We need a small home service robot for the household-task competitions and for demos with children and older people. It's a robot on wheels with one arm and a friendly face, in our yellow. It fetches a half-litre bottle, picks small things up off the floor and hands them over. We'll build two a year. It works indoors on dry floors, in ordinary flats.

It has to hold 0.5 kg, in a bottle 65 mm across. It should take that bottle off a 0.75 m table from 0.45 m in front of its own body, and its fingertips must also get down to the floor. Going from floor height to table height may take half a minute. It should drive at 0.6 m/s or more, turn on the spot, cross 8 mm door sills, never roll down a stair, and run for 3 hours. Keep it under 500 mm wide with everything plugged in, under 1.3 m tall with the arm down, and under 11 kg so that one person can lift it. Children will pull its hand: 28 N forwards must not break the arm. A standing adult needs a stop button between 0.7 and 1.1 m up that cuts all drives, and the robot mustn't collapse when it's hit.

It carries kit we already own. The laptop is 339 x 233 x 21 mm, weighs 1.8 kg and must be usable while it's on board. The laser scanner has a 60 x 60 mm foot, is 87 mm tall and has to see the half circle ahead. The depth camera is 180 x 35 x 28 mm, and the shotgun microphone is 21 mm across.

## Design

Two things pull against each other here: the hand must reach both the floor and a table top, and the whole robot must stay light and narrow. I start with the arm's height, because it sets the column, the servos and the balance.

**Floor and table with one arm**

To reach over a 0.75 m table, the shoulder has to be above the table top. A lower shoulder would drive the arm into the table's edge. With a fixed shoulder at 0.83 m, the forearm would have to hang about 250 mm further to touch the floor. The bottle alone would then add 4.9 N x 0.25 m = 1.2 N m at full reach. So the shoulder rides on a lift with 250 mm of travel, from 0.584 to 0.834 m. With the forearm hanging, the rubber at the fingertips touches the floor just before the lift's lower end. At the top, the straight arm passes over the table.

The upper arm is 98 mm, the forearm 342, and the bottle sits 162 beyond the wrist, which makes 602 mm from the shoulder. That puts the bottle about 535 mm ahead of the bumper. Shoulder, elbow and wrist all bend in one plane, and the fourth axis is the grip. A turning shoulder would be one more servo to carry; the base turns on the spot, so it does the aiming.

At full reach the shoulder needs 4.9 N x 0.602 m = 2.95 N m for the bottle and roughly 2.2 for the arm itself, so 5.2 N m. I choose 10.6 N m bus servos for shoulder and elbow and rate them at half of stall, 5.3. That leaves almost nothing over, and the arm's share is an estimate, so full reach isn't proved yet. The elbow needs about 4.0. The bottle therefore travels with the forearm hanging and is held out only as it is taken off a table or handed over. Wrist and hand use 2.5 N m servos.

One hand servo turns the white finger, and gear teeth turn the black one the opposite way. At 1.2 N m each pad presses with 1.2 / (2 x 0.111) = 5.4 N. The rubber pads have a hollow for the bottle and open to 80 mm at their lips.

**A lift that stays put**

A belt lift would need a brake when the power goes. A Tr8 x 1.5 screw has a lead angle under 4 degrees, so it locks itself. It stands inside two aluminium tubes: the outer is 25 x 1.5 mm, the inner 19 x 2. An acetal piston and collar guide the inner tube, and two bronze keys keep the head from twisting. The screw turns at 400 rpm, so the lift moves 10 mm/s and needs 25 s for its stroke.

Head, arm and bottle weigh about 2.7 kg, or 26 N. Fully raised and reaching out, they put some 6.5 N m on guides 104 mm apart. That is about 62 N on each guide, and perhaps 25 N of friction in all. The motor is good for 85 N.

**The base**

I take a round base, 351.5 mm across, with two driven 70 mm wheels on its middle line. It turns on the spot without corners that sweep out; the arm, the head and the laptop with its plugs do swing wider. Plain rollers at front and rear would be dragged sideways in a turn, so there are three 50 mm omni wheels.

On a sill, a rigid rear wheel would take the weight off the drive wheels. With the front wheels 8 mm up, the rear one must yield 8 x 138 / 132 = 8.4 mm. It sits in a sprung fork with 12 mm of travel. The drive wheels hang on sprung arms that drop 8.5 degrees and work a switch. The front half of the rim is a sprung bumper with three switches. It stands 5 mm ahead of the covers, so it meets a wall before they do. The arm hangs further forward still, and there only scanner and camera give warning.

Two distance sensors look out of the scanner's slot, 30 degrees down, and see the floor 305 mm ahead of the front wheels. More floor sensors sit in the base. Backwards, those would see an edge only as the rear wheel gets there, and the robot needs up to 200 mm to stop. So two more distance sensors look out of windows in the rear covers, also 30 degrees down, and see the floor 298 mm behind that wheel.

**Stacking the kit**

A 3 mm aluminium deck lies over the closed base. It carries the scanner, the column's foot and the electrics of arm and lift. Four 104 mm posts hold a shelf above it. The scanner's slot is 268 mm wide and opens slightly more than the half circle. The laptop is nearly as wide as the base, so it lies on the shelf, open, with its screen to the rear. A yellow acrylic pane hides it from the front.

**Making two a year**

No mould pays at this volume. Chassis, covers, head, hand shells and shoulder mount are sintered in PA12, which lets me put bosses, ribs and clamps where they are needed; screws that come out often get metal inserts. Deck, shelf, mast and the arm's forks are laser-cut 5052, bent where needed. Posts, hubs and most column fittings are turned. The partition is plywood, and the eyes and mouth are acrylic.

**Power, stop and cables**

There are two packs. The base pack, 14.8 V and 6.7 Ah, feeds wheels, scanner and hub. The second, 12.8 V and 4 Ah, feeds arm and lift. One shared pack would save a charger, but then a hard-working arm could strand the robot. The laptop has its own battery.

The red button faces up on a hood behind the head. It drops the relays of wheels, lift and servos. Their back contacts then short the motors' rails through resistors: the wheels brake, and the arm sinks at about its driven speed instead of falling.

Five cables hang down behind the head in a loop behind the pane, which takes up the lift's stroke. The servo leads cross the shoulder close to its axis and pass elbow and wrist in loops; in between, the wrist's lead runs inside the forearm tube.

**Assembly and service**

The chassis is filled and wired mostly from above, then closed with its lid. The base pack goes in from below through a flush hatch. The deck is built up on the bench and screwed on. Partition, shelf, column, covers and laptop follow, then the shoulder, arm and head. The arm pack's plug and fuses are reached through a window in the shelf once the laptop is off.

**Check against the brief**

- Payload 0.5 kg at 0.45 m: the reach is met at about 0.535 m, but the shoulder uses 5.2 of its 5.3 N m there. At 0.45 m it needs at most 4.9 x 0.515 + 2.2 = 4.7. The grip isn't shown: the pads need a friction of 4.9 / (2 x 5.4) = 0.45, so a dry and a wet bottle are to be tested. If they slip, the hand needs a stronger servo.
- Floor and table: met. The change takes 25 s against 30, which is slow to watch.
- Speed: met, 0.70 m/s at 1,150 degrees per second. Turning on the spot: met.
- Run time: met on paper with new packs. 99 Wh / 29 W = 3.4 h for the base, and 51 Wh / 12 W = 4.2 h for the arm. The 29 W is an estimate to be measured, and below 3 x 29 / 99 = 88% of its capacity the base pack must be replaced. Whether the laptop's own battery lasts as long is to be tested.
- Width: met, under 445 mm over the laptop's plugs and cable loops.
- Our own kit: it all fits, but two points stay open. A hand lowered to the floor stands in the scanner's view, so the controls must raise it before the base drives. The laptop's keys are only 0.22 m up, so one kneels to use them; whether that is usable enough is still to be asked.
- Height: met with the arm down, 1,182 mm at the raised microphone.
- Mass: not settled. My budget is 9.45 kg and the parts list runs about half a kilogram over it. That leaves about 1 kg, into which the two changes named at the end must fit. To be weighed with them.
- Pull of 28 N: not shown for the arm, missed for the robot's balance. 28 x 0.393 = 11 N m at elbow and shoulder, just over the servos' stall torque of 10.6. Whether their gears give way unharmed must be cleared with the maker before release. At the cable slot the forearm tube sees about 60 MPa, and 6063-T6 yields above 170. The nylon socket at the tube's upper end sees about 17 MPa and its inserts up to 225 N each, so that joint is to be tested. With the wheels braked and the hand higher than about 0.38 m, though, the same pull can tip the robot forwards. Before release it must be supported further forward, and the bumper and the floor sensors' view must move ahead with it, at a cost in mass and reach that has to be worked out.
- Sills of 8 mm: to be tested. The front wheels need about 27 N of push, and the motors peak at 2 x 0.65 / 0.035 = 37 N. The drive wheels need a run-up, and the arm must be in. If that fails, or there is no room for it, the wheels need motors with more torque or, if they slip, tyres with more grip.
- Stairs: to be tested. I expect it to stop within 200 mm, and it sees 305 ahead and 298 behind. The test must be made both forwards and backwards.
- Stop button: met in its height, 0.77 to 1.02 m up, and in what it cuts, but open in the arm and missed in the grip. The lift holds, but at 60 degrees per second the shoulder alone brings the bottle on a stretched arm down at 0.63 m/s, and elbow and wrist add to that. How far the braking must slow it to be harmless to a child has to be worked out. The grip goes slack, so a held bottle can drop. Before release, the fingers must be made to hold it without power, and still to open by hand if a child's finger is caught. What holds them, and at what force it gives way, has to be worked out.

The model doesn't have these two changes yet: it still lacks the support further forward, with the bumper and the floor sensors' view moved ahead to match, and fingers that hold without power and open by hand.

design.py (build123d, millimetres) builds the pieces and their assembly, and ends with product, the parts list, where each made piece names the folder of its shop programs. Its other words: bodies: what moves as one, the first standing still; joins: how the copies of a body hold; joints: a tree, each at 0 in the pose drawn; stops: copies that meet at the end of a range; couples: gears, screws, belts and cables; followers: pushed along until they touch; rolls: how it runs on the floor; springs: their two ends; cables: drawn only; order: each copy with the way it comes from, and how far; show: about six seconds of the product at work; along: threaded on before the wire is fixed; carries: the load of its use; yearly: how many are made in a year; spec: the ratings, loads, sizes and flows of such a product; drives: what moves each axis; tools: tool points with their payload; unit: two parts of one bought reducer or screw. Part 1 of 4:

FILE: design.py
"""A home service robot with a two-wheel base, a telescopic column and a four-axis arm."""

import math
from functools import cache

from build123d import *


WALL = 2.5  # printed shells
THIN, THICK, STOUT = 1.9, 3.04, 3.42  # stock aluminium sheet
THIN_BEND, THICK_BEND = 2, 4  # inside radii
PLAY = 0.3  # between printed pieces that move or nest
LEAD_IN = 0.4  # chamfer where one piece enters another
FIT = 0.15  # on each side of a servo in its fork or pocket
CLEAR = {2: 2.4, 2.2: 2.5, 2.5: 2.9, 2.9: 3.3, 3: 3.4, 4: 4.5}  # clearance holes
PILOT = {2.2: 1.7, 2.9: 2.3}  # for screws that form their own thread
PITCH = {2: 0.4, 2.5: 0.45, 3: 0.5, 4: 0.7, 5: 0.8}
SUNK_HEAD = 6.72  # ISO 10642, M3

BASE_R, BASE_H = 351.5 / 2, 90
TUB_R = 168
COVER_R = 172  # lid and covers stand back, so that the bumper meets a wall first
FLOOR_Z = 15
FLOOR_TOP = FLOOR_Z + WALL
SKIRT_Z, SEAM_Z, SEAM = 26, 67.5, 0.5
SKIRT_Y = -26  # where the fixed skirt takes over from the bumper
LID_TOP = 82
LID_Z = LID_TOP - WALL
PILLAR_D = 12
PILLARS = [(64, -116), (140, -55), (95, 115)]  # and their mirror images
RIB_TOP = 45
CABLE_WELL, CABLE_WELL_D = (-25, -3), 31
LED_Z, LED_W, LED_T = 17, 8, 2
LED_LEAD_Y = -24
PANEL_X, PANEL_Z = 40, 48  # power switch and charging socket
JACK_LONG, JACK_SLEEVE = 13, 2.2  # that socket's depth, and its sleeve's lead beside its pin's
# Rocker switches: standard cut-out, rim, depth of the body, length and spacing of the tabs
ROCKER = dict(cut=(19.2, 13), rim=(21, 15), deep=11, tab=6, apart=7)
ARM_ROCKER = dict(cut=(28.5, 22), rim=(31, 25), deep=17, tab=9, apart=10)

# Wheels
TRACK, WHEEL_D, WHEEL_W, RIM_D, TYRE_BORE = 230, 70, 20, 62, 60
RIB_W, RIB_H = 5, 1  # keeps the stretched tyre on the rim
AXLE_Z = WHEEL_D / 2
MOTOR_X, MOTOR_OFF, MOTOR_RING = 97, 7, 31  # 37 mm gear motor: face, gearbox above the shaft, screw circle
MOTOR_SCREW_ANGLES = (30, 150, 270)
WHEEL_HUB_D, WHEEL_HUB_L, WHEEL_HUB_BORE, WHEEL_SET = 24, 12, 6.03, 6  # for a 6 mm D shaft; set screw from the hub's inner face
WHEEL_PILOT_D, WHEEL_PILOT, WHEEL_RING, WHEEL_WEB = 10, 3, 17, 4
SWING_Y, SWING_T, SWING_R, SWING_RISE = -55, 5, 21, 18
HUB_W, LUG_T, PIN_D = 28, 5, 5  # hubs of wheel arms and omni wheels, the lugs beside them, their pin
FORK_W = HUB_W + 2 * PLAY + 2 * LUG_T
SWING_X = 94
PIN_HEAD_D, PIN_HEAD, PIN_GROOVE_D, PIN_GROOVE, PIN_TIP = 8, 1.5, 4, 0.9, 1.5
PIN_GRIP, PIN_WAY = FORK_W + 0.2, 105
LEVER_X, LEVER_W, LEVER_FRONT, LEVER_BACK, LEVER_TOP = 85, 8, -62, -50, 75
SPRING_Z, SPRING_D, SPRING_WIRE, SPRING_L = 70, 11, 1, 90
HOOK_WEB, HOOK_HOLE, HOOK_EDGE = 3, 2.5, 3.5  # the webs that the springs are hooked into
DROP = 8.5  # degrees
OMNI_D, OMNI_ROLLER_D, OMNI_ROLLER_L, OMNI_ROWS = 50, 12, 20, (7, 21)  # their rollers let the base turn on the spot
OMNI_Z, TAIL_Y = OMNI_D / 2, 138
OMNIS = [(33, -132, OMNI_Z), (-33, -132, OMNI_Z), (0, TAIL_Y, OMNI_Z)]
# The rear one runs in a sprung fork: it keeps the base from rocking, and gives way on a door sill, so that the drive wheels keep the weight
TAIL_X, TAIL_Z, TAIL_SLEEVE_D, TAIL_GUIDE, TAIL_TRAVEL = 30, 30, 13, 14, 12
TAIL_ROD_D, TAIL_ROD_L, TAIL_ROD_M, TAIL_ROD_THREAD, TAIL_ROD_HEAD = 6, 40, 5, 9.5, (10, 4.5)  # shoulder screw ISO 7379
TAIL_SPRING_D, TAIL_SPRING_WIRE, TAIL_SPRING_L = 8, 0.6, TAIL_ROD_L - TAIL_GUIDE

# Bumper and sensors of the base
BUMP, BUMPER_AHEAD, BUMPER_LIP_R = 4, 1.5, 171.5
BUMP_SKEW, BUMPER_END_GAP = 2, 7  # beside each tab and behind each end: room for a knock at one side
TAB_Z, TAB_T, TAB_W, TAB_X = 48, 5.5, 20, 90
GUIDE_Y = -118
LAND_X, LAND_TOP, LAND_LATE = 110, 34, 0.8  # in a hard knock the switches' stops give way so far, and the bumper lands on the chassis
BUMP_SWITCHES = [(-TAB_X, -95), (0, -110), (TAB_X, -95)]
BUMP_SWITCH_Z = 47.5
DROP_SWITCH_Y, DROP_SWITCH_Z = -37.6, 55
SWITCH_OFF = 4  # sideways, which brings the lever's tip before what presses it
SWITCH_L, SWITCH_H, SWITCH_T, SWITCH_BELOW, SWITCH_PITCH = 19.8, 10.2, 6.4, 2.9, 9.5  # subminiature microswitch with lever
SWITCH_HINGE, SWITCH_LEVER, SWITCH_SLOPE, SWITCH_SWING, SWITCH_PLUNGER = (-8.6, 7.6, SWITCH_T / 2), (16, 0.3, 3.6), 12.5, 10.5, -2.5
SWITCH_TABS, SWITCH_TAB = (-8, 0.8, 8), (0.5, 6.4, 3.2)
SWITCH_STOP = 8.6  # from its screws to the stop on its own pillar: it trips at 9.1, and its lever bottoms at 8.3
BUFFER_X, BUFFER_Z, BUFFER_Y, BUFFER_D, BUFFER_WIRE, BUFFER_L = 40, 55, -150, 8, 0.6, 17
CLIFFS = [(-118, -88), (0, -152), (118, -88)]
REAR_CLIFFS = [(62, 140), (-62, 140)]
LOOK_X, LOOK_Y, LOOK_Z, LOOK_DIP = 90, -124, 181, 30  # two sensors look out of the scanner's slot, at the floor 305 ahead of the front wheels
BACK_LOOK_X, BACK_LOOK_Y, BACK_LOOK_Z = 60, 149, 166  # two more look out of the rear covers, at the floor 298 behind the rear wheel
GYRO = (-72, 100)
MODULE_Z, MODULE_PITCH, MODULE_W, MODULE_BOSS, PCB = 24, 16, 10, 5.5, 1.6

# Battery bay
BAY, BAY_Y = (102, 76), 64
PACK, PACK_Z = (72, BAY[1], 38), 20.5  # eight 18650 cells
PACK_X = (PACK[0] - BAY[0]) / 2
HATCH, HATCH_R, HATCH_X = (134, 84), 6, 60
NICHE_X, NICHE_Z, XT_Y, FUSE_Y = 37, 46, 48, 85  # beside the pack, under the hatch: its plug and the main fuse
XT_PLUG, XT_NOSE, XT_POLES, XT_BODY, XT_FLANGE, XT_PITCH = (15.6, 8), 8, 7.2, (18.5, 11, 9), (34, 16, 3), 25  # XT60 and its panel socket
FUSE_BODY, FUSE_TAB, FUSE_TABS = (18, 9, 12), 6, 8  # snap-in holder for a mini blade fuse

# Circuit boards
BOARD, BOARD_HOLES = (120, 70), (110, 60)
BASE_BOARD, BASE_BOARD_Z = (12, -58), 25
SOCKET_H, TERMINAL_MOUTH, TERMINAL_PITCH = 6, (5, 4), 5.08  # the sockets' height; where a wire enters a screw terminal
PORTS = {  # the middle of each socket on the base's and the arm's board
    "supply": (-43, 27), "servos": (43, 27), "outlet": (-24, 11), "stop": (-4, -9), "usb": (-59, -4), "gyro": (35, -29),
    "head": (-19, -29), "base stop": (-4, -29), "data": (5, -29), "hub": (-18, 29), "scanner": (45, 27),
    **{f"motor {k + 1}": (52, 10 - 21 * k) for k in range(2)},
    **{f"switch {k + 1}": (-44 + 8.5 * k, -29) for k in range(5)},
    **{f"cliff {k + 1}": (1 + 11 * k, -29) for k in range(3)},
    **{f"floor {k + 1}": (1 + 12 * k, -20.5) for k in range(4)},
}
HEAD_BOARD, HEAD_BOARD_HOLES, HEAD_BOARD_Y, HEAD_BOARD_Z = (80, 46), (72, 38), -104, 838
SERVO_LEADS = 5  # two to each large servo, and one to wrist and hand
HEAD_PORTS = {"supply": (-8, 14), "stop": (21, 9), "signal": (21, 17), **{f"lead {k + 1}": (24 - 12 * k, -17) for k in range(SERVO_LEADS)}}

# Deck and shelf
DECK_R = COVER_R - WALL - 0.75
DECK_TOP = BASE_H + THICK
POST_D, POST_L, POST_THREAD = 8, 104, 10
POSTS = [(124, -90), (120, 100)]
SHELF_Z = DECK_TOP + POST_L
SHELF_TOP = SHELF_Z + THICK
SHELF_X, SHELF_FRONT, SHELF_BACK = 132, -118, 195
SCANNER_Y, SCANNER_W, SCANNER_PITCH, SCANNER_SEAT = -130, 60, 44, 9
DECK_BOARD, BOARD_LIFT = (-100, 5), 6
AUDIO, AUDIO_AT = (76, 110, 38), (100, 10)
ARM_PACK, ARM_PACK_AT = (54, 74, 54), (0, 122)  # four 26700 cells
BRIDGE, BRIDGE_AT, BRIDGE_FOOT = (44, 60, 40), (60, 107), 10  # beside that pack: it carries the pack's socket and fuses
BRIDGE_YS = 20, -2, -20  # socket, main fuse, charging fuse
HUB, HUB_AT, HUB_PITCH = (96, 28, 16), (0, 48), 70
ADAPTER, ADAPTER_AT = (18, 44, 14), (28, 0)
SPEAKER, SPEAKER_R, SPEAKER_ANGLE, SPEAKER_PITCH = (32, 50, 56), 118, 122, 30
STRAP_W, STRAP_T = 20, 1

# Yellow base covers
DOME_TOP, DOME_R, DOME_Y = 223, 45, -46
SLOT_Z, SLOT_W, SLOT_H = 170, 268, 32
NOTCH_W, NOTCH_H = 24, 5  # at the foot of the front seam, over a lug of the lid
PARTITION_W, PARTITION_T, PARTITION_Y = 238, 3, -94.5  # closes the room behind the scanner
PARTITION_TAB_X, PARTITION_TAB_W, PARTITION_WAY, SCANNER_LEAD_X, SCANNER_LEAD_Z = 65, 20, 14, 24, 115
REAR_TOP, REAR_FLANGE = 180, 8
FOOT_T = 3  # the covers' feet
DOME_SCREW, DOME_FOOT, DOME_PEG = (24, -108), (154, -35), (44, -156)
REAR_FOOT_R, REAR_FOOT_ANGLES = 156, (15, 75)
GRILLE_Z = 127
ARM_SWITCH_ANGLE, ARM_SWITCH_Z, ARM_SOCKET_Z = 152, 154, 122
DC_NECK, DC_FLATS, DC_LONG, DC_TAG = 12, 11, 14, (2.2, 0.4, 4.5)  # 5.5 x 2.5 panel socket, which the base's charger doesn't fit

# Laptop and its cover
PANE_W, PANE_H, PANE_T, PANE_Y, PANE_Z = 350, 208, 3, -45, 225
STAY_X, STAY_W, STAY_FOOT, STAY_TOP = 120, 20, 32, 424
PANE_SCREW_ZS = (315, 417)
STAY_SCREW_YS = (-54, -65)
CLIP_ZS, CLIP_W, CLIP_H = (270, 375), 19, 5.2
LAPTOP_W, LAPTOP_L, LAPTOP_T, LAPTOP_Y, LAPTOP_FEET = 339, 233, 15, -28, 2.5
SCREEN_T, SCREEN_H = 6, 204
LAPTOP_Z = SHELF_TOP + LAPTOP_FEET
PORT_YS, DONGLE_Y, LAPTOP_STRAP_Y = (80, 120, 145), 90, 180
EAR_Y, EAR_W, EAR_H, EAR_GAP = 58, 22, 18, 1  # on the shelf, beside the laptop
CUSHION_D, CUSHION_H, CUSHION_Z = 20, 10, 218  # on the stays, before the laptop

# Lift
COLUMN_Y = -65
LIFT_DOWN, LIFT_UP = 110, 140
LIFT_MOTOR_Z, LIFT_MOTOR_RING, LIFT_MOTOR_WALL = 156, 17, 4.5
FOOT_PLATE, FOOT_HOLES = (72, 44, 5), (58, 30)
SOCKET_D, SOCKET_FLANGE_D, SOCKET_FLANGE, SOCKET_RING = 32, 52, 4, 42
SOCKET_Z, SOCKET_TOP, SOCKET_MOUTH = 180, 219, 13
BEARING_Z, BEARING_D, BEARING_W, JOURNAL_D = 182, 16, 5, 5  # ball bearing 625
COUPLING_D, COUPLING_Z, COUPLING_NOSE_D, COUPLING_STEP, COUPLING_SETS = 12, 161, 7.5, 8, (3.5, 14)
BORE_PLAY, TUBE_PLAY = 0.25, 0.15  # in the raw bore of a drawn tube, and round its outside
PLUG_FLANGE, PLUG_L, PLUG_BORE, PLUG_RECESS = 3, 24, 10, 1
PLUG_SCREW_Z, PLUG_SCREW_HOLE = 209, 4.2
OUTER_D, OUTER_WALL, OUTER_TOP = 25, 1.5, 589
OUTER_Z, SOCKET_BORE = BEARING_Z + BEARING_W + PLUG_FLANGE, OUTER_D + TUBE_PLAY
INNER_D, INNER_WALL, INNER_TOP = 19, 2, 765
PISTON_D = OUTER_D - 2 * OUTER_WALL - BORE_PLAY  # also the plug's spigot
PISTON_L, PISTON_SPIGOT, PISTON_MOUTH = 12, 20, 9
MAGNET_D, MAGNET_BORE, MAGNET_H = 20, 15, 3  # a ring between the piston and the inner tube's end
PISTON_Z = OUTER_Z + PLUG_L + LIFT_DOWN
INNER_Z = PISTON_Z + PISTON_L + MAGNET_H
REED_ZS, REED_L = [INNER_Z - MAGNET_H / 2 + z for z in (-LIFT_DOWN, LIFT_UP)], 14
SCREW_D, LEAD, NUT_D, NUT_L, NUT_LEDGE = 8, 1.5, 12, 20, 3  # Tr8 x 1.5
NUT_SET, NUT_SET_HOLE, DOG_D, DOG_L = 9, 3.1, 2, 1.5
SCREW_TOP = INNER_Z + PISTON_SPIGOT + LIFT_UP
GUIDE_D, GUIDE_T = 14.6, 6
COLLAR_H, COLLAR_SPIGOT = 6, 36  # with the lift down, 25 is left for a finger between collar and shoulder mount
COLLAR_SEAT_D, COLLAR_SEAT, COLLAR_PRESS = 25.4 * 7 / 8, COLLAR_SPIGOT + 2, 0.05  # the outer tube's mouth is reamed to 7/8 inch
COLLAR_PLAY = 0.25  # over the drawn inner tube as the collar is bored; pressing it in closes the bore
KEY_Z, KEY_TURNS = OUTER_TOP - COLLAR_SPIGOT / 2, (0, 180)  # one key in front and one behind
KEY_W, KEY_L, KEY_NOSE, KEY_STEP, KEY_IN = 4, 26, 18, 1.57, 1  # from 4 x 4 bar; how far it reaches into the inner tube
KEY_SEAT_W, GROOVE_W, GROOVE_DEEP, GROOVE_OVER = 4.04, 4.08, 1.25, 3

# Bus servos: width, nose and tail from the axis, thickness, horn, its face from the middle, its screws, the case's screws, the plug, the horn's pilot, screws in use
BIG = dict(w=33.5, nose=13.75, tail=44.75, t=44, horn=26, face=26, ring=22, screw=2.5, across=22, rows=(31, 41), plug=32, pilot=8, screws=8)
SMALL = dict(w=35.6, nose=12.5, tail=38, t=35.5, horn=21, face=21.25, ring=16, screw=2, across=24, rows=(19, 31), plug=19, pilot=0, screws=4)
PLUG_OFF, PLUG_PROUD = -9, 1.5

# Arm
SHOULDER_Y, SHOULDER_Z = -112, 694
UPPER_ARM, FOREARM = 98, 342
ARM_Y, WRIST_Z = SHOULDER_Y - UPPER_ARM, SHOULDER_Z - FOREARM
MOUNT_W, MOUNT_LUG, CHEEK_ZS = 68, 7, (733, 719)  # the cheeks' lower edge, in front and behind
CLAMP_D, CLAMP_Z, CLAMP_TOP, CLAMP_EAR, CLAMP_Y, CLAMP_ZS = 32, 730, 770, 9, -46, (742, 759)
HANGING = 3, 3, 3.5, 4, 4  # the cables from the head: the servos' supply and return, stop and bus, camera, microphone
COMB_XS, COMB_Y, COMB_T = [5 + 6 * k for k in range(len(HANGING))], -34, 5  # they are pressed into its open seats
LINK_W = 32
DRUM_D, DRUM_L, DRUM_EDGE = 56, 85, 2
ELBOW_HUB_D, ELBOW_HUB_L, ELBOW_HUB_BORE, ELBOW_HUB_RECESS = 30, 17, 8.1, 3
ELBOW_HUB_SEAT, ELBOW_HUB_POCKET, ELBOW_HUB_THREAD, ELBOW_PIN_D, ELBOW_PIN_L = 4.5, 5.556, 8, 6, 3  # a 7/32 inch pocket
ELBOW_DROP, ELBOW_FORK_D = 34, 36  # axis to the fork's underside; the fork's depth
TUBE_D, TUBE_WALL = 16, 1.5
CUP_D, CUP_L, CUP_FLANGE, CUP_HOLES, CUP_BOLT, CUP_BOSS = 21, 30, (39, 32, 5), (20, 22), 18, 13
SADDLE_RISE = SMALL["tail"] + THIN_BEND + THIN  # wrist axis to the top of the servo's saddle
TUBE_Z = WRIST_Z + SADDLE_RISE + CUP_FLANGE[2]
TUBE_L = SHOULDER_Z - ELBOW_DROP - CUP_FLANGE[2] - TUBE_Z
TUBE_PORT, PORT_W, PORT_L, GROMMET_WALL, CUP_WAY = 210, 6, 16, 0.7, 13  # the way of the wrist's lead, which its plug passes
HAND_DROP, HAND_FORK_D, HAND_FORK_HOLES = 27, 24, (29, 16)  # bent square, the hand leaves 7.7 over the wrist's plugs

# Hand, measured from the fingers' pivots and the face of the servo's horn
PIVOT_DROP, PIVOT_AHEAD = 24, 12.5
PALM_W, PALM_LOW, PALM_R, PALM_FRONT, PALM_WALL = 66, -23.5, 12, 16, 3
BRIM_W, BRIM_T = 74, 4
PALM_BACK = -SMALL["face"] - SMALL["t"] / 2
PALM_SCREW_X, PALM_SCREW_Z, PALM_LID_T = 26, 6, 2
MODULE, TEETH, PRESSURE_ANGLE, BACKLASH = 2.25, 12, 25, 0.3
PIVOT_X = MODULE * TEETH / 2
FINGER_T, FINGER_BACK, FINGER_WALL, FINGER_EDGE, FINGER_ROOT = 12.2, 9, 1.5, 2.5, -31
FINGER_INSIDE = (3, -100), (11.5, -190)
FINGER = [(-10, -3, 0), (-9, -26, 100), (-4.5, -60, 200), (*FINGER_INSIDE[0], 100), (*FINGER_INSIDE[1], 15), (53.5, -190, 20), (49.5, -108, 250), (37, -55, 150), (21.5, -19, 60), (9, 3, 0)]
FINGER_SCREWS = [(20.5, -57), (11, -106), (37.5, -146)]
HORN_SEAT, FINGER_SEAT = 5.5, 3
PAD_W, PAD_T, PAD_TIP = 20, 7, 92.5
# A pad's face, along the finger's straight inside and out from it: a hollow that cradles a bottle, a second one, and a flat tip
PAD_FACE = [(-40, 6.2, 0), (10, 1.7, 25), (21.5, PAD_T, 2), (27, PAD_T, 2), (37, 2.5, 10), (54, 2.5, 10), (64, PAD_T, 2), (PAD_TIP, PAD_T, 1)]
GRIP_AT = 111  # from the pivots to the middle of a 65 mm bottle in the first hollow
GRIP_SHUT, GRIP_OPEN = 5.4, 14  # degrees: the pads' tips touch, and their first lips are 80 apart

# Head
HEAD_W, HEAD_H, HEAD_Z = 304, 160, 826
HEAD_Y, FACE_DEEP, FACE_EDGE = -100, 42, 16
BACK_DEEP, BACK_EDGE = 55, 36
HEAD_SCREWS, HEAD_SEAT = (200, 64), 3
NECK_W, NECK_TOP, NECK_FRONT = 71, -53, 33
NAPE_W, NAPE_TOP = 48, -38  # way for the cables
STOP_X, STOP_Y, STOP_Z, STOP_PANEL, HOOD_W, HOOD_H = -60, -2, 855, 2, 38, 54  # the stop button faces up on a hood behind the head
STOP_NECK, STOP_DEEP, STOP_TAB, STOP_TABS, STOP_LEAD_Z = 9.5, 28, (2.8, 0.5, 6), (8.8, 13.32), 809  # 16 mm emergency stop button
EYE_APART, EYE_RISE, EYE_LONG, EYE_WIDE, EYE_TILT, TRIM_T = 144, 2, 84, 68, 35, 3
GLANCE = -24  # lashes and highlights, from the eye's long axis
GLINT_D, GLINTS = 21, (16, -18.5)
LASH_W, LASHES = 5, [(-19.5, 59), (-2.5, 62)]  # across, and out to the tip
MOUTH_W, MOUTH_Z, MOUTH_SAG, MOUTH_LINE = 58, -41, 10.5, 4
MAST_W, MAST_D, MAST_Y, MAST_Z, MAST_TOP = 42, 16, -125, 752, 939
MAST_FOOT_ZS, MAST_FACE_ZS, MAST_FACE_X = (762, 780), (805, 870), 11
BRACKET_Z, BRACKET_L, BRACKET_SLOT_X, BRACKET_SLOT_Z, BRACKET_SLOT = 922, 42, 5.5, 929, 7
BRACKET_LOCK = (-13.5, 927)  # a third screw fixes the camera's height
CAMERA_W, CAMERA_D, CAMERA_H, CAMERA_Y, CAMERA_Z = 180, 35, 28, -140, 945
CAMERA_SCREW_Y, HOLDER_SCREW_X, HOLDER_SCREW_Y = -115, 11, -96
HOLDER_W, STEM_W = 36, 22
MIC_D, MIC_L, MIC_TILT, MIC_AHEAD, MIC_Y, MIC_Z = 21, 170, 9, 70, -120, 1012
MIC_PINCH_Z = 992
FERRITE = (-31, -88, 934)

UP, DOWN, RIGHT, LEFT, FRONT, BACK = (0, 0, 1), (0, 0, -1), (1, 0, 0), (-1, 0, 0), (0, -1, 0), (0, 1, 0)
SIDES = (1, -1)
STANDING = (Align.CENTER, Align.CENTER, Align.MIN)
CUT, KEEP = Mode.SUBTRACT, Mode.INTERSECT


def at(point, way=UP):
    """The place at a point whose z axis looks that way."""
    return Plane(origin=point, z_dir=way).location


def mirrored(points):
    return [(side * x, y) for x, y in points for side in SIDES]


def corners(size, middle=(0, 0)):
    return [(middle[0] + i * size[0] / 2, middle[1] + j * size[1] / 2) for j in SIDES for i in SIDES]


def polar(r, angle):
    return r * math.cos(math.radians(angle)), r * math.sin(math.radians(angle))


def ring_of(d, count=4, first=45):
    return [polar(d / 2, first + k * 360 / count) for k in range(count)]


def both(half):
    return -half, half


def around(middle, size):
    return middle - size / 2, middle + size / 2


def block(x, y, z, mode=Mode.ADD):
    """A box between three pairs of coordinates."""
    with Locations((sum(x) / 2, sum(y) / 2, sum(z) / 2)):
        Box(*(abs(b - a) for a, b in (x, y, z)), mode=mode)


def rods(d, length, points, way=UP, mode=Mode.ADD):
    """Cylinders that start at the points and run that way."""
    with Locations(*[at(point, way) for point in points]):
        Cylinder(d / 2, length, align=STANDING, mode=mode)


def holes(d, depth, points, way=DOWN):
    rods(d, depth, points, way, CUT)


def bores(d, depth, points, way=DOWN):
    """Holes with a lead-in at the mouth."""
    with Locations(*[at(point, way) for point in points]):
        Cone(d / 2 + LEAD_IN, d / 2 - 0.1, LEAD_IN + 0.1, align=STANDING, mode=CUT)
    holes(d, depth, points, way)


def on(z, points):
    return [(x, y, z) for x, y in points]


def rounded(points):
    """A polygon through (x, y, corner radius)."""
    with BuildSketch() as outline:
        with BuildLine():
            Polyline(*[p[:2] for p in points], close=True)
        make_face()
        for x, y, r in points:
            if r:
                fillet(outline.vertices().sort_by_distance((x, y, 0))[0], r)
    return outline.sketch


def turned(*points, mode=Mode.ADD):
    """A body of revolution about z through (radius, z) or (radius, z, corner radius)."""
    revolve(Plane.XZ * rounded([(*p, 0)[:3] for p in points]), Axis.Z, mode=mode)


def folded(t, radius, width, height, depth, legs=SIDES):
    """Sheet on z = 0, centred on x and y, with legs bent up at its right (1) and left (-1) edge."""
    x, r = width / 2, radius + t
    right = [(x, 0, r), (x, height, 0), (x - t, height, 0), (x - t, t, radius)] if 1 in legs else [(x, 0, 0), (x, t, 0)]
    left = [(t - x, t, radius), (t - x, height, 0), (-x, height, 0), (-x, 0, r)] if -1 in legs else [(-x, t, 0), (-x, 0, 0)]
    extrude(Plane.XZ * rounded(right + left), depth / 2, both=True)


def frame(origin, y_dir, z_dir):
    return Plane(origin=origin, x_dir=Vector(y_dir).cross(Vector(z_dir)), z_dir=z_dir).location


def case_holes(servo, rows=None):
    return [(side * servo["across"] / 2, y) for y in rows or servo["rows"] for side in SIDES]


def horn_holes(servo):
    return ring_of(servo["ring"], servo["screws"])


# Where the units stand
COLUMN = Pos(0, COLUMN_Y)
WHEEL_MOTORS = [frame((side * MOTOR_X, 0, AXLE_Z), DOWN, (side, 0, 0)) for side in SIDES]
WHEEL_GAP = TRACK / 2 - WHEEL_W / 2 - MOTOR_X
MOTOR_SCREWS = [(x, y - MOTOR_OFF) for x, y in (polar(MOTOR_RING / 2, a) for a in MOTOR_SCREW_ANGLES)]
OMNI_PINS = [(x + side * FORK_W / 2, y, z, side) for (x, y, z), side in zip(OMNIS, (1, -1, -1))]
AXLE_PINS = [at((side * (SWING_X - FORK_W / 2), SWING_Y, AXLE_Z), (side, 0, 0)) for side in SIDES] + [at((x, y, z), (-side, 0, 0)) for x, y, z, side in OMNI_PINS]
WHEEL_SCREWS = ring_of(WHEEL_RING)
SWITCHES = [(x + SWITCH_OFF, y, z) for x, y, z in on(BUMP_SWITCH_Z, BUMP_SWITCHES) + on(DROP_SWITCH_Z, mirrored([(LEVER_X, DROP_SWITCH_Y)]))]
SWITCH_PLACES = [Pos(*point) * Rot(Z=180) for point in SWITCHES]
SWITCH_SCREWS = [(x + side * SWITCH_PITCH / 2, y, z) for x, y, z in SWITCHES for side in SIDES]
MODULE_HOLES = mirrored([(MODULE_PITCH / 2, 0)])
MODULE_SCREWS = [(x + dx, y) for x, y in [*CLIFFS, GYRO, *REAR_CLIFFS] for dx, _ in MODULE_HOLES]
LOOK_WAY = (0, *polar(-1, LOOK_DIP))
LOOKOUTS = [Pos(side * LOOK_X, LOOK_Y, LOOK_Z) * Rot(X=LOOK_DIP - 90) * Pos(Z=-PCB) for side in SIDES]
BACK_LOOK_FROM = (0, *polar(1, 180 - LOOK_DIP))  # the way from which these sensors are put in
BACK_LOOKOUTS = [Pos(side * BACK_LOOK_X, BACK_LOOK_Y, BACK_LOOK_Z) * Rot(X=90 - LOOK_DIP) for side in SIDES]
TAIL_RODS = mirrored([(TAIL_X, TAIL_Y)])
GUIDES = mirrored([(TAB_X, GUIDE_Y)])
HATCH_SCREWS = mirrored([(HATCH_X, BAY_Y)])
XT_AT, FUSE_AT = (frame((NICHE_X, y, NICHE_Z), RIGHT, DOWN) for y in (XT_Y, FUSE_Y))
XT_SCREWS = mirrored([(XT_PITCH / 2, 0)])
BRIDGE_TOP = DECK_TOP + BRIDGE[2]
ARM_XT_AT, MAIN_FUSE_AT, CHARGING_FUSE_AT = (Pos(BRIDGE_AT[0], BRIDGE_AT[1] + y, BRIDGE_TOP) for y in BRIDGE_YS)
BRIDGE_SCREWS = [(BRIDGE_AT[0], BRIDGE_AT[1] + side * (BRIDGE[1] + BRIDGE_FOOT) / 2) for side in SIDES]
PARTITION_TABS = mirrored([(PARTITION_TAB_X, PARTITION_Y)])
BASE_BOARD_SCREWS = corners(BOARD_HOLES, BASE_BOARD)
DECK_BOARD_SCREWS = corners(BOARD_HOLES[::-1], DECK_BOARD)
FOOT_SCREWS = corners(FOOT_HOLES, (0, COLUMN_Y))
SCANNER_SCREWS = corners((SCANNER_PITCH, SCANNER_PITCH), (0, SCANNER_Y))
SPEAKER_AT = Rot(Z=SPEAKER_ANGLE) * Pos(SPEAKER_R, 0, DECK_TOP)
UNIT_SCREWS = [(HUB_AT[0] + side * HUB_PITCH / 2, HUB_AT[1]) for side in SIDES] + [tuple((SPEAKER_AT * Pos(0, side * SPEAKER_PITCH / 2)).position)[:2] for side in SIDES]
COVER_FEET = mirrored([DOME_FOOT, *(polar(REAR_FOOT_R, a) for a in REAR_FOOT_ANGLES)])
SOCKET_SCREWS = [(x, y + COLUMN_Y) for x, y in ring_of(SOCKET_RING)]
STAY_SCREWS = mirrored([(STAY_X, y) for y in STAY_SCREW_YS])
STOP_AT = Pos(STOP_X, STOP_Y, STOP_Z)
POWER_SWITCHES = [frame((PANEL_X, TUB_R, PANEL_Z), UP, BACK), frame((*polar(COVER_R, ARM_SWITCH_ANGLE), ARM_SWITCH_Z), UP, (*polar(1, ARM_SWITCH_ANGLE), 0))]
ARM_SOCKET = Pos(Z=ARM_SOCKET_Z - ARM_SWITCH_Z) * POWER_SWITCHES[1]
BOARDS = [Pos(*BASE_BOARD, BASE_BOARD_Z), Pos(*DECK_BOARD, DECK_TOP + BOARD_LIFT) * Rot(Z=-90)]
SHOULDER = frame((0, SHOULDER_Y, SHOULDER_Z), UP, RIGHT)
ELBOW = frame((0, ARM_Y, SHOULDER_Z), BACK, RIGHT)
WRIST = frame((0, ARM_Y, WRIST_Z), UP, RIGHT)
PIVOT_Y, PIVOT_Z = ARM_Y - PIVOT_AHEAD, WRIST_Z - HAND_DROP - PIVOT_DROP
HAND = frame((0, PIVOT_Y, PIVOT_Z), UP, FRONT)
HAND_SERVO = HAND * Pos(-PIVOT_X, 0, -SMALL["face"]) * Rot(Z=-90)
HAND_SERVO_SCREWS = [(y - PIVOT_X, x) for x, y in case_holes(SMALL)]
FINGERS = {side: HAND * Pos(side * PIVOT_X, 0) for side in SIDES}
CUPS = [Pos(0, ARM_Y, SHOULDER_Z - ELBOW_DROP) * Rot(X=180), Pos(0, ARM_Y, WRIST_Z + SADDLE_RISE)]
HEAD = frame((0, HEAD_Y, HEAD_Z), UP, FRONT)
EYES = [HEAD * Pos(side * EYE_APART / 2, EYE_RISE, FACE_DEEP) * Rot(Z=-side * EYE_TILT) for side in SIDES]
GLINT_SPOTS = [polar(r, 90 + GLANCE) for r in GLINTS]
FACE_SCREWS = mirrored([(MAST_FACE_X, z) for z in MAST_FACE_ZS])
MIC_WAY = (0, *polar(1, MIC_TILT))
MIC = at(Vector(0, MIC_Y, MIC_Z) - Vector(MIC_WAY) * MIC_AHEAD, MIC_WAY)
MOUNT_SCREWS = case_holes(BIG)[::2] + case_holes(BIG)[3:]
HUB_SCREWS, FORK_SCREWS = ring_of(BIG["ring"], first=0), ring_of(BIG["ring"])
HEAD_BOARD_AT = frame((0, HEAD_BOARD_Y, HEAD_BOARD_Z), UP, BACK)


# ---------------------------------------------------------------- drive base


def tub(inset):
    """The chassis' outer body, or the room in it: a round tub, with a wider skirt behind the bumper and a flat for the switches."""
    low = FLOOR_TOP if inset else FLOOR_Z
    with BuildPart() as body:
        turned((0, SKIRT_Z + inset), (BASE_R - inset, SKIRT_Z + inset, 3 - inset), (BASE_R - inset, SEAM_Z - inset), (0, SEAM_Z - inset))
        block(both(BASE_R), (SKIRT_Y + inset, TUB_R - inset), (0, BASE_H), KEEP)
        turned((0, low), (TUB_R - inset - 0.01, low, 2), (TUB_R - inset - 0.01, LID_Z), (0, LID_Z))
    return body.part


def hook_web(x, edge, way, z):
    """Thins a lever or post beside its edge, and pierces it for a spring's hook."""
    for side in SIDES:
        block((x + side * HOOK_WEB / 2, x + side * LEVER_W / 2), (edge, edge + way * 2 * HOOK_EDGE), around(z, 6), CUT)
    holes(HOOK_HOLE, LEVER_W, [(x + LEVER_W / 2, edge + way * HOOK_EDGE, z)], LEFT)


def socket_seat(place):
    """Bosses and cut-out for an XT60 panel socket."""
    with Locations(place):
        rods(7, 8, on(0, XT_SCREWS), DOWN)
        holes(PILOT[2.9], 7, on(0, XT_SCREWS))
        block(both(XT_BODY[0] / 2 + FIT), both(XT_BODY[1] / 2 + FIT), (-XT_BODY[2], 0), CUT)


def fuse_seat(place):
    with Locations(place):
        block(both(FUSE_BODY[0] / 2 + 0.1), both(FUSE_BODY[1] / 2 + 0.1), (-WALL, 0), CUT)


def make_chassis():
    bay_x, bay_y, bay_top = both(BAY[0] / 2 + PLAY), around(BAY_Y, BAY[1] + 2 * PLAY), PACK_Z + PACK[2] + PLAY
    step = PACK_X + PACK[0] / 2 + PLAY
    with BuildPart() as room:
        add(tub(WALL))
        for side in SIDES:
            rods(BUFFER_D + 4, 25, [(side * BUFFER_X, BUFFER_Y + 2, BUFFER_Z)], FRONT, CUT)  # spring pocket
            block(around(side * TAB_X, WALL), (-BASE_R, LEVER_FRONT - 1), (0, RIB_TOP), CUT)  # ribs that brace the wheel's fork and take the bumper's knocks
            block((side * (SWING_X + FORK_W / 2 - 1), side * BASE_R), (LEVER_FRONT - WALL, LEVER_FRONT), (0, RIB_TOP), CUT)
            block((side * 131, side * BASE_R), both(WALL / 2), (0, 40), CUT)  # floor ribs
            block((side * bay_x[1], side * BASE_R), around(46, WALL), (0, 30), CUT)
            block(around(side * TAIL_X, LUG_T), (bay_y[1], BASE_R), (0, TAIL_Z - 2), CUT)  # ribs under the rear fork's screws
            for x, y, z in OMNIS[:2]:  # lugs, which run out to the wall
                block(around(x + side * (FORK_W - LUG_T) / 2, LUG_T), (y + 10, -BASE_R), (0, z + 8), CUT)
    with BuildPart() as chassis:
        add(tub(0))
        add(room.part, mode=CUT)
        rods(PILLAR_D, LID_Z - FLOOR_TOP, on(FLOOR_TOP, mirrored(PILLARS)))
        holes(5, 8, on(LID_Z, mirrored(PILLARS)))
        for side in SIDES:  # wheel modules
            fork = around(side * SWING_X, FORK_W)
            block(fork, (LEVER_FRONT - 7, SWING_Y + 8), (FLOOR_TOP, AXLE_Z + 10))
            block(fork, (LEVER_FRONT - 7, LEVER_FRONT), (FLOOR_TOP, LEVER_TOP))  # the arm's upper stop
            block(around(side * SWING_X, HUB_W + 2 * PLAY), (LEVER_FRONT - 1, SWING_Y + 8), (FLOOR_TOP, SPRING_Z - 8), CUT)
            bores(PIN_D + 0.1, FORK_W, [(side * (SWING_X - FORK_W / 2), SWING_Y, AXLE_Z)], (side, 0, 0))
            block((side * (MOTOR_X - 1), side * (TRACK + WHEEL_W + 4) / 2), both(WHEEL_D / 2), (FLOOR_Z, FLOOR_TOP), CUT)
            block((side * 38, side * MOTOR_X), both(11), (FLOOR_Z, FLOOR_TOP), CUT)  # the motor sinks into this as the wheel drops
            post, lean = LEVER_BACK + SPRING_L, math.tan(math.radians(DROP))
            back = SWING_Y + (LEVER_BACK - SWING_Y) / math.cos(math.radians(DROP))
            with BuildSketch(Plane.YZ.offset(side * LEVER_X)):
                Polygon((post, FLOOR_TOP), (post + 28, FLOOR_TOP), (post + 10, LEVER_TOP), (post, LEVER_TOP), align=None)
                nose = [(back + lean * (z - AXLE_Z), z) for z in (DROP_SWITCH_Z, DROP_SWITCH_Z - 6)]  # the arm's lower stop, on the pillar of its switch
                Polygon(*nose, (DROP_SWITCH_Y, AXLE_Z), (DROP_SWITCH_Y, DROP_SWITCH_Z), align=None)
            extrude(amount=LEVER_W / 2, both=True)
            hook_web(side * LEVER_X, post, 1, SPRING_Z)
        for x, y, _ in OMNIS:
            block(around(x, HUB_W + 2 * PLAY), around(y, OMNI_D + 2), (FLOOR_Z, FLOOR_TOP), CUT)
        for x, y, z, side in OMNI_PINS[:2]:  # the front pins come in through the wall, behind bumper and LED strip
            bores(PIN_D + 0.1, FORK_W, [(x, y, z)], (-side, 0, 0))
            holes(PIN_HEAD_D + 0.6, PIN_WAY, [(x, y, z)], (side, 0, 0))
        rods(TAIL_SLEEVE_D, TAIL_Z - FLOOR_TOP, on(FLOOR_TOP, TAIL_RODS))
        holes(TAIL_ROD_M + 1, TAIL_ROD_THREAD + 1, on(TAIL_Z, TAIL_RODS))
        for x, y, z in SWITCHES:
            block(around(x, 15), around(y, 7), (FLOOR_TOP, z))
        for x, y in BUMP_SWITCHES:
            case = x + SWITCH_OFF - SWITCH_L / 2 - PLAY
            block((x - TAB_W / 2, case), (y - SWITCH_STOP, y + 3.5), (FLOOR_TOP, TAB_Z + TAB_T))  # the tab's stop
            block((case, x), around(y, 7), (FLOOR_TOP, BUMP_SWITCH_Z))
            block(around(x, TAB_W + 2 * BUMP_SKEW), (-BASE_R, GUIDE_Y - 7), around(TAB_Z + TAB_T / 2, TAB_T + 1), CUT)
        holes(PILOT[2.2], 8, SWITCH_SCREWS)
        rods(10, TAB_Z - 0.2 - FLOOR_TOP, on(FLOOR_TOP, GUIDES))
        holes(4, 9, on(TAB_Z - 0.2, GUIDES))
        holes(BUFFER_D + 0.8, 25, [(side * BUFFER_X, BUFFER_Y, BUFFER_Z) for side in SIDES], FRONT)
        rods(MODULE_BOSS, MODULE_Z - FLOOR_TOP, on(FLOOR_TOP, MODULE_SCREWS))
        holes(PILOT[2.2], 6.5, on(MODULE_Z, MODULE_SCREWS))
        for x, y in CLIFFS + REAR_CLIFFS:
            block(around(x, 10), around(y, 8), (FLOOR_Z, FLOOR_TOP), CUT)
        rods(8, BASE_BOARD_Z - FLOOR_TOP, on(FLOOR_TOP, BASE_BOARD_SCREWS))
        holes(4, 6, on(BASE_BOARD_Z, BASE_BOARD_SCREWS))
        with BuildSketch(Plane.XY.offset(FLOOR_TOP)):  # battery bay: a ledge for the hatch, which lies flush
            with Locations((0, BAY_Y)):
                RectangleRounded(HATCH[0] + 2 * (PLAY + WALL), HATCH[1] + 2 * (PLAY + WALL), HATCH_R + WALL)
        extrude(amount=WALL)
        with BuildSketch(Plane.XY.offset(FLOOR_Z)):
            with Locations((0, BAY_Y)):
                RectangleRounded(HATCH[0] + 2 * PLAY, HATCH[1] + 2 * PLAY, HATCH_R)
        extrude(amount=WALL, mode=CUT)
        roofs = ((bay_x[0], step), bay_top), (bay_x, NICHE_Z)
        for (left, right), top in roofs:
            block((left - WALL, right + WALL), (bay_y[0] - WALL, bay_y[1] + WALL), (FLOOR_TOP, top + WALL))
        for x, top in roofs:
            block(x, bay_y, (FLOOR_Z, top), CUT)
        block(around(PACK_X, 48), around(BAY_Y, 50), (bay_top, bay_top + WALL), CUT)
        socket_seat(XT_AT)
        fuse_seat(FUSE_AT)
        rods(9, 9, on(FLOOR_TOP, HATCH_SCREWS))
        holes(4, 7, on(FLOOR_TOP, HATCH_SCREWS), UP)
        block(around(PANEL_X, ROCKER["cut"][0]), (TUB_R - 5, BASE_R), around(PANEL_Z, ROCKER["cut"][1]), CUT)
        holes(8.2, 5, [(-PANEL_X, TUB_R, PANEL_Z)], FRONT)
        holes(5, 8, [(TUB_R, LED_LEAD_Y, LED_Z + LED_W / 2)], LEFT)  # lead of the LED strip
    return chassis.part


def make_base_lid():
    inside = COVER_R - WALL
    with BuildPart() as lid:
        turned((inside, LID_TOP), (COVER_R, LID_TOP), (COVER_R, BASE_H + NOTCH_H - PLAY, 1), (inside, BASE_H + NOTCH_H - PLAY))  # lug in the front covers' notch
        block(both(NOTCH_W / 2 - PLAY), (-BASE_R, 0), (LID_TOP, BASE_H + NOTCH_H), KEEP)
        turned((0, LID_Z), (inside, LID_Z), (inside, SEAM_Z + SEAM), (COVER_R, SEAM_Z + SEAM, 1), (COVER_R, BASE_H - PLAY, 1), (inside, BASE_H - PLAY), (inside, LID_TOP), (0, LID_TOP))
        holes(CLEAR[4], LID_TOP - LID_Z, on(LID_TOP, mirrored(PILLARS)))
        with Locations(CABLE_WELL):  # a sleeve keeps the cables off the deck's edge
            rods(CABLE_WELL_D - 1, DECK_TOP + 1 - LID_TOP, [(0, 0, LID_TOP)])
            bores(CABLE_WELL_D - 5, DECK_TOP + 1 - LID_Z, [(0, 0, DECK_TOP + 1)])
    return lid.part


def make_bumper():
    middle, front = [(0, -BUMPER_AHEAD, 0)], -BASE_R - BUMPER_AHEAD
    with BuildPart() as room:
        rods(2 * (BASE_R - WALL), SEAM_Z - WALL, middle)
        rods(2 * BUMPER_LIP_R, BASE_H, middle)  # a lip closes the gap under the lid's rim
        block(both(LAND_X), (front, 0), (0, LAND_TOP), CUT)  # this band lands on the chassis
        rods(2 * TUB_R, LAND_TOP, [(0, -BUMP - LAND_LATE, 0)])
        for x, y in BUMP_SWITCHES:  # tabs that guide the bumper and work its switches
            block(around(x, TAB_W), (front, y - SWITCH_STOP - BUMP), (TAB_Z, TAB_Z + TAB_T), CUT)
        holes(BUFFER_D, 10, [(side * BUFFER_X, BUFFER_Y - BUFFER_L, BUFFER_Z) for side in SIDES], FRONT)
    with BuildPart() as disc:
        turned((0, SKIRT_Z), (BASE_R, SKIRT_Z, 2), (BASE_R, SEAM_Z, 1), (0, SEAM_Z))
    with BuildPart() as bumper:
        with Locations(*middle):
            add(disc.part)
        block(both(BASE_R + 1), (front - 1, SKIRT_Y - BUMPER_END_GAP), (0, BASE_H), KEEP)
        add(room.part, mode=CUT)
        rods(BUFFER_D - 2, 4, [(side * BUFFER_X, BUFFER_Y - BUFFER_L, BUFFER_Z) for side in SIDES], BACK)  # spring pegs
        with BuildSketch(Plane.XY.offset(TAB_Z)):
            with Locations(*[(x, y - (BUMP + 1) / 2) for x, y in GUIDES]):
                SlotOverall(4 + BUMP + 1, 4 + 2 * PLAY, rotation=90)
        extrude(amount=TAB_T, mode=CUT)
    return bumper.part


def make_battery_hatch():
    screws, rim = on(0, mirrored([(HATCH_X, 0)])), (WALL, PACK_Z - FLOOR_Z)
    with BuildPart() as hatch:
        with BuildSketch():
            RectangleRounded(*HATCH, HATCH_R)
        extrude(amount=WALL)
        block(both(BAY[0] / 2), both(BAY[1] / 2), rim)  # the pack stands on this rim
        block(both(BAY[0] / 2 - 5), both(BAY[1] / 2 - 5), rim, CUT)
        holes(CLEAR[3], WALL, screws, UP)
        with Locations(*screws):
            Cone(SUNK_HEAD / 2, 1.5, SUNK_HEAD / 2 - 1.5, align=STANDING, mode=CUT)
    return hatch.part


@cache
def make_right_wheel_arm():
    """Drawn about the wheel's axis, with the motor's seat on x = 0."""
    hub = around(SWING_X - MOTOR_X, HUB_W)
    with BuildPart() as arm:
        with BuildSketch(Plane.YZ):
            with Locations((0, MOTOR_OFF)):
                Circle(SWING_R)
            Polygon((SWING_Y, -6), (-6, MOTOR_OFF - 20), (-6, SWING_RISE), (SWING_Y, SWING_RISE), align=None)
        extrude(amount=SWING_T)
        rods(12, HUB_W, [(hub[0], SWING_Y, 0)], RIGHT)
        block(hub, (LEVER_FRONT, LEVER_BACK), (0, SWING_RISE))
        block(around(LEVER_X - MOTOR_X, LEVER_W), (LEVER_FRONT, LEVER_BACK), (0, LEVER_TOP - AXLE_Z))
        bores(PIN_D + 0.2, HUB_W, [(hub[0], SWING_Y, 0)], RIGHT)
        hook_web(LEVER_X - MOTOR_X, LEVER_BACK, -1, SPRING_Z - AXLE_Z)
        bores(12.3, SWING_T, [(0, 0, 0)], RIGHT)  # the gearbox's boss
        holes(CLEAR[3], SWING_T, [(0, x, -y) for x, y in MOTOR_SCREWS], RIGHT)
    return arm.part


def make_left_wheel_arm():
    with BuildPart() as arm:
        add(make_right_wheel_arm())
        mirror(about=Plane.YZ, mode=Mode.REPLACE)
    return arm.part


def bed(r):
    """The tyre's seat across the rim, with its rib."""
    low, high = around(WHEEL_W / 2, RIB_W)
    return [(r, 0), (r, low), (r + RIB_H, low), (r + RIB_H, high), (r, high), (r, WHEEL_W)]


def make_wheel():
    rim, web = RIM_D / 2, WHEEL_HUB_L + WHEEL_WEB
    with BuildPart() as wheel:
        turned((0, WHEEL_HUB_L), (rim - 3, WHEEL_HUB_L, 1), (rim - 3, 0), *bed(rim), (rim - 3, WHEEL_W), (rim - 3, web, 1), (0, web))
        holes(12, WHEEL_WEB, on(web, ring_of(40, 4, 0)))
        bores(WHEEL_PILOT_D + 0.2, WHEEL_WEB, [(0, 0, WHEEL_HUB_L)], UP)
        holes(CLEAR[3], WHEEL_WEB, on(web, WHEEL_SCREWS))
    return wheel.part


def make_wheel_hub():
    """Takes the motor's torque by a set screw on the shaft's flat."""
    r, pilot, end = WHEEL_HUB_D / 2, WHEEL_PILOT_D / 2, WHEEL_HUB_L + WHEEL_PILOT
    with BuildPart() as hub:
        turned((0, 0), (r - LEAD_IN, 0), (r, LEAD_IN), (r, WHEEL_HUB_L), (pilot, WHEEL_HUB_L), (pilot, end - LEAD_IN), (pilot - LEAD_IN, end), (0, end))
        bores(WHEEL_HUB_BORE, end, [(0, 0, 0)], UP)
        holes(3, WHEEL_HUB_L, on(WHEEL_HUB_L, WHEEL_SCREWS))
        holes(4, r, [(0, r, WHEEL_SET)], FRONT)
    return hub.part

def make_omni_fork():
    """Slides on two shoulder screws. Their bosses stop it below, and their heads above."""
    top, sleeves = TAIL_Z + TAIL_ROD_L - TAIL_TRAVEL, mirrored([(TAIL_X, 0)])
    with BuildPart() as slider:
        with BuildSketch(Plane.XY.offset(TAIL_Z)):
            SlotCenterToCenter(2 * TAIL_X, TAIL_SLEEVE_D)
        extrude(amount=top - TAIL_Z)
        block(both(FORK_W / 2), both(TAIL_SLEEVE_D / 2), (OMNI_Z, TAIL_Z))
        rods(TAIL_SLEEVE_D, FORK_W, [(-FORK_W / 2, 0, OMNI_Z)], RIGHT)
        block(both(HUB_W / 2 + PLAY), both(OMNI_D), (0, OMNI_D + 1.5), CUT)
        bores(PIN_D + 0.1, FORK_W, [(-FORK_W / 2, 0, OMNI_Z)], RIGHT)
        bores(TAIL_ROD_D + 2 * PLAY, TAIL_GUIDE, on(TAIL_Z, sleeves), UP)
        holes(TAIL_SPRING_D + 2 * PLAY, TAIL_SPRING_L, on(TAIL_Z + TAIL_GUIDE, sleeves), UP)
    return slider.part


def make_axle_pin():
    r, groove_end = PIN_D / 2, PIN_GRIP + PIN_GROOVE
    with BuildPart() as pin:
        turned((0, -PIN_HEAD), (PIN_HEAD_D / 2, -PIN_HEAD), (PIN_HEAD_D / 2, 0), (r, 0), (r, PIN_GRIP), (PIN_GROOVE_D / 2, PIN_GRIP), (PIN_GROOVE_D / 2, groove_end), (r, groove_end), (r, groove_end + PIN_TIP), (0, groove_end + PIN_TIP))
        chamfer(pin.edges().group_by(Axis.Z)[-1].filter_by(GeomType.CIRCLE), 0.5)
    return pin.part


def coil(d, wire, length):
    with BuildPart() as spring:
        Cylinder(d / 2, length, align=STANDING)
        Cylinder(d / 2 - wire, length, align=STANDING, mode=CUT)
    return spring.part


def make_wheel_spring():
    return coil(SPRING_D, SPRING_WIRE, SPRING_L)  # its hooks pass through the holes in lever and post


def make_bumper_spring():
    return coil(BUFFER_D, BUFFER_WIRE, BUFFER_L)


def make_fork_spring():
    return coil(TAIL_SPRING_D, TAIL_SPRING_WIRE, TAIL_SPRING_L)


def bare_board(size, screws):
    with BuildPart() as board:
        with BuildSketch():
            Rectangle(*size)
            with Locations(*corners(screws)):
                Circle(1.6, mode=CUT)
        extrude(amount=PCB)
    return board.part


def make_base_board():
    return bare_board(BOARD, BOARD_HOLES)


def make_arm_board():
    return bare_board(BOARD, BOARD_HOLES)


def make_head_board():
    return bare_board(HEAD_BOARD, HEAD_BOARD_HOLES)


# ---------------------------------------------------------------- deck, shelf and covers

DECK_TAPS = {3: FOOT_SCREWS + COVER_FEET + BRIDGE_SCREWS}
SHELF_TAPS = {3: STAY_SCREWS + mirrored([DOME_SCREW])}
PARTITION_SLOT = PARTITION_TAB_W + 0.25, PARTITION_T + 0.25


def make_deck():
    with BuildPart() as deck:
        with BuildSketch():
            Circle(DECK_R)
            for d, points in [(CLEAR[4], mirrored([*PILLARS, *POSTS, DOME_PEG])), (CLEAR[3], SCANNER_SCREWS + UNIT_SCREWS + DECK_BOARD_SCREWS), (CABLE_WELL_D, [CABLE_WELL]), *DECK_TAPS.items()]:
                with Locations(*points):
                    Circle(d / 2, mode=CUT)
            for size, (x, y) in ((AUDIO, AUDIO_AT), (ARM_PACK, ARM_PACK_AT)):  # slots for the straps
                with Locations(*[(x + side * (size[0] / 2 + 1.75), y) for side in SIDES]):
                    RectangleRounded(3.5, STRAP_W + 3, 1, mode=CUT)
            with Locations(DECK_BOARD, AUDIO_AT):  # lightening windows
                RectangleRounded(44, 86, 10, mode=CUT)
            with Locations(ARM_PACK_AT):
                RectangleRounded(32, 46, 10, mode=CUT)
            with Locations(*PARTITION_TABS):
                Rectangle(*PARTITION_SLOT, mode=CUT)
        extrude(amount=THICK)
    return deck.part


def make_shelf():
    nose, (post_x, post_y) = DOME_SCREW[0] + 16, POSTS[0]
    with BuildPart() as ears:
        folded(THICK, THICK_BEND, LAPTOP_W + 2 * (EAR_GAP + THICK), EAR_H, EAR_W)
        block(both(SHELF_X), both(EAR_W), (0, THICK), CUT)
    with BuildPart() as shelf:
        with BuildSketch():
            add(rounded([(-nose, SHELF_FRONT, 20), (nose, SHELF_FRONT, 20), (SHELF_X, post_y - 6, 8), (SHELF_X, SHELF_BACK, 12), (-SHELF_X, SHELF_BACK, 12), (-SHELF_X, post_y - 6, 8)]))
            for d, points in [(CLEAR[4], mirrored(POSTS) + SOCKET_SCREWS), (SOCKET_D + 0.4, [(0, COLUMN_Y)]), *SHELF_TAPS.items()]:
                with Locations(*points):
                    Circle(d / 2, mode=CUT)
            with Locations(*mirrored([(61, 80)])):  # windows under the laptop
                RectangleRounded(92, 176, 12, mode=CUT)
            with Locations(*mirrored([(68, -42)])):  # way for the head's cables
                RectangleRounded(72, 38, 8, mode=CUT)
            with Locations(*PARTITION_TABS):
                Rectangle(*PARTITION_SLOT, mode=CUT)
        extrude(amount=THICK)
        with Locations((0, EAR_Y)):
            add(ears.part)
    return shelf.part


def make_post():
    with BuildPart() as post:
        Cylinder(POST_D / 2, POST_L, align=STANDING)
        chamfer(post.edges().filter_by(GeomType.CIRCLE), LEAD_IN)
        for z, way in ((0, UP), (POST_L, DOWN)):
            holes(4, POST_THREAD, [(0, 0, z)], way)
            holes(3.3, POST_THREAD + 3, [(0, 0, z)], way)
    return post.part


def make_partition():
    """Its tabs stand in slots of deck and shelf. Its notches pass the leads of the scanner and of the two floor sensors."""
    high = POST_L - 0.1
    with BuildPart() as panel:
        with BuildSketch():
            with Locations((0, high / 2)):
                RectangleRounded(PARTITION_W, high, 3)
            with Locations(*mirrored([(PARTITION_TAB_X, high / 2)])):
                RectangleRounded(PARTITION_TAB_W, high + 2 * PARTITION_T, 1)
            with Locations(*mirrored([(SCANNER_LEAD_X, 0)])):
                SlotCenterToCenter(2 * (SCANNER_LEAD_Z - DECK_TOP), PARTITION_WAY, rotation=90, mode=CUT)
            with Locations(*mirrored([(LOOK_X, high)])):
                SlotCenterToCenter(PARTITION_WAY, PARTITION_WAY, rotation=90, mode=CUT)
        extrude(amount=PARTITION_T)
    return panel.part


def make_fuse_bridge():
    """Holds the arm pack's socket and its two fuses, and keeps their terminals off the deck. They are reached through the shelf's window."""
    wide, long, high = BRIDGE
    socket, *fuses = (Pos(0, y, high) for y in BRIDGE_YS)
    with BuildPart() as bridge:
        with BuildSketch(Plane.XZ):
            add(rounded([(-wide / 2, 0, 0), (wide / 2, 0, 0), (wide / 2, high, 4), (-wide / 2, high, 4)]))
            with Locations((0, (high + FOOT_T - WALL) / 2)):
                RectangleRounded(wide - 2 * WALL, high - FOOT_T - WALL, 1.5, mode=CUT)
        extrude(amount=long / 2, both=True)
        with BuildSketch():
            RectangleRounded(14, long + 2 * BRIDGE_FOOT, 4)
            with Locations(*[(0, y - BRIDGE_AT[1]) for _, y in BRIDGE_SCREWS]):
                Circle(CLEAR[3] / 2, mode=CUT)
        extrude(amount=FOOT_T)
        socket_seat(socket)
        for place in fuses:
            fuse_seat(place)
    return bridge.part


def make_scanner_mount():
    with BuildPart() as mount:
        with BuildSketch():
            RectangleRounded(SCANNER_W + 5, SCANNER_W + 5, 5)
        extrude(amount=SCANNER_SEAT + 6)
        with BuildSketch(Plane.XY.offset(SCANNER_SEAT)):
            RectangleRounded(SCANNER_W + 2 * PLAY, SCANNER_W + 2 * PLAY, 3)
        extrude(amount=6, mode=CUT)
        holes(36, SCANNER_SEAT, [(0, 0, SCANNER_SEAT)])
        holes(CLEAR[3], SCANNER_SEAT, on(SCANNER_SEAT, corners((SCANNER_PITCH, SCANNER_PITCH))))
    return mount.part


@cache
def make_right_front_cover():
    (screw_x, screw_y), (foot_x, foot_y), (peg_x, peg_y) = DOME_SCREW, DOME_FOOT, DOME_PEG
    foot = DECK_TOP, DECK_TOP + FOOT_T
    with BuildPart() as room:
        turned((0, BASE_H), (COVER_R - WALL, BASE_H), (COVER_R - WALL, DOME_TOP - WALL, DOME_R - WALL), (0, DOME_TOP - WALL))
        with BuildSketch(Plane.XZ):  # the scanner looks out here
            with Locations((0, SLOT_Z)):
                SlotOverall(SLOT_W, SLOT_H)
        extrude(amount=COVER_R)
        holes(12, DOME_TOP - SHELF_TOP, [(screw_x, screw_y, SHELF_TOP)], UP)
        block((foot_x - 8, COVER_R), (DOME_Y - 18, DOME_Y), foot, CUT)
        block(around(peg_x, 14), (-COVER_R, peg_y + 5), foot, CUT)
        for x, _ in MODULE_HOLES:  # lugs for the floor sensor, above the scanner's beam
            with BuildSketch(Plane.YZ.offset(LOOK_X + x)):
                seat = [tuple((LOOKOUTS[0] * Pos(0, y, PCB + z)).position)[1:] for y, z in ((-MODULE_W / 2, 0), (MODULE_W / 2, 0), (MODULE_W / 2, 9))]
                Polygon(*seat, (seat[2][0], DOME_TOP), (seat[0][0], DOME_TOP), align=None)
            extrude(amount=MODULE_BOSS / 2, both=True, mode=CUT)
    with BuildPart() as cover:
        turned((0, BASE_H), (COVER_R, BASE_H), (COVER_R, DOME_TOP, DOME_R), (0, DOME_TOP))
        add(room.part, mode=CUT)
        block((PLAY, COVER_R), (-COVER_R, DOME_Y), (BASE_H, DOME_TOP), KEEP)
        with BuildSketch(Plane.XY.offset(DOME_TOP)):
            with Locations((0, COLUMN_Y + 20)):
                SlotCenterToCenter(40, OUTER_D + 3, rotation=90)
        extrude(amount=-WALL, mode=CUT)
        block((0, NOTCH_W / 2), (-COVER_R, peg_y), (BASE_H, BASE_H + NOTCH_H), CUT)
        with Locations(LOOKOUTS[0]):
            holes(PILOT[2.2], 6.5, on(PCB, MODULE_HOLES), UP)
        block(around(foot_x, 16), (DOME_Y, foot_y + 6), foot)
        rods(4, THICK - PLAY, [(peg_x, peg_y, DECK_TOP)], DOWN)
        holes(CLEAR[3], FOOT_T, [(foot_x, foot_y, DECK_TOP)], UP)
        holes(CLEAR[3], FOOT_T, [(screw_x, screw_y, SHELF_TOP)], UP)
        holes(7, DOME_TOP - SHELF_TOP, [(screw_x, screw_y, SHELF_TOP + FOOT_T)], UP)
    return cover.part


def make_left_front_cover():
    with BuildPart() as cover:
        add(make_right_front_cover())
        mirror(about=Plane.YZ, mode=Mode.REPLACE)
    return cover.part
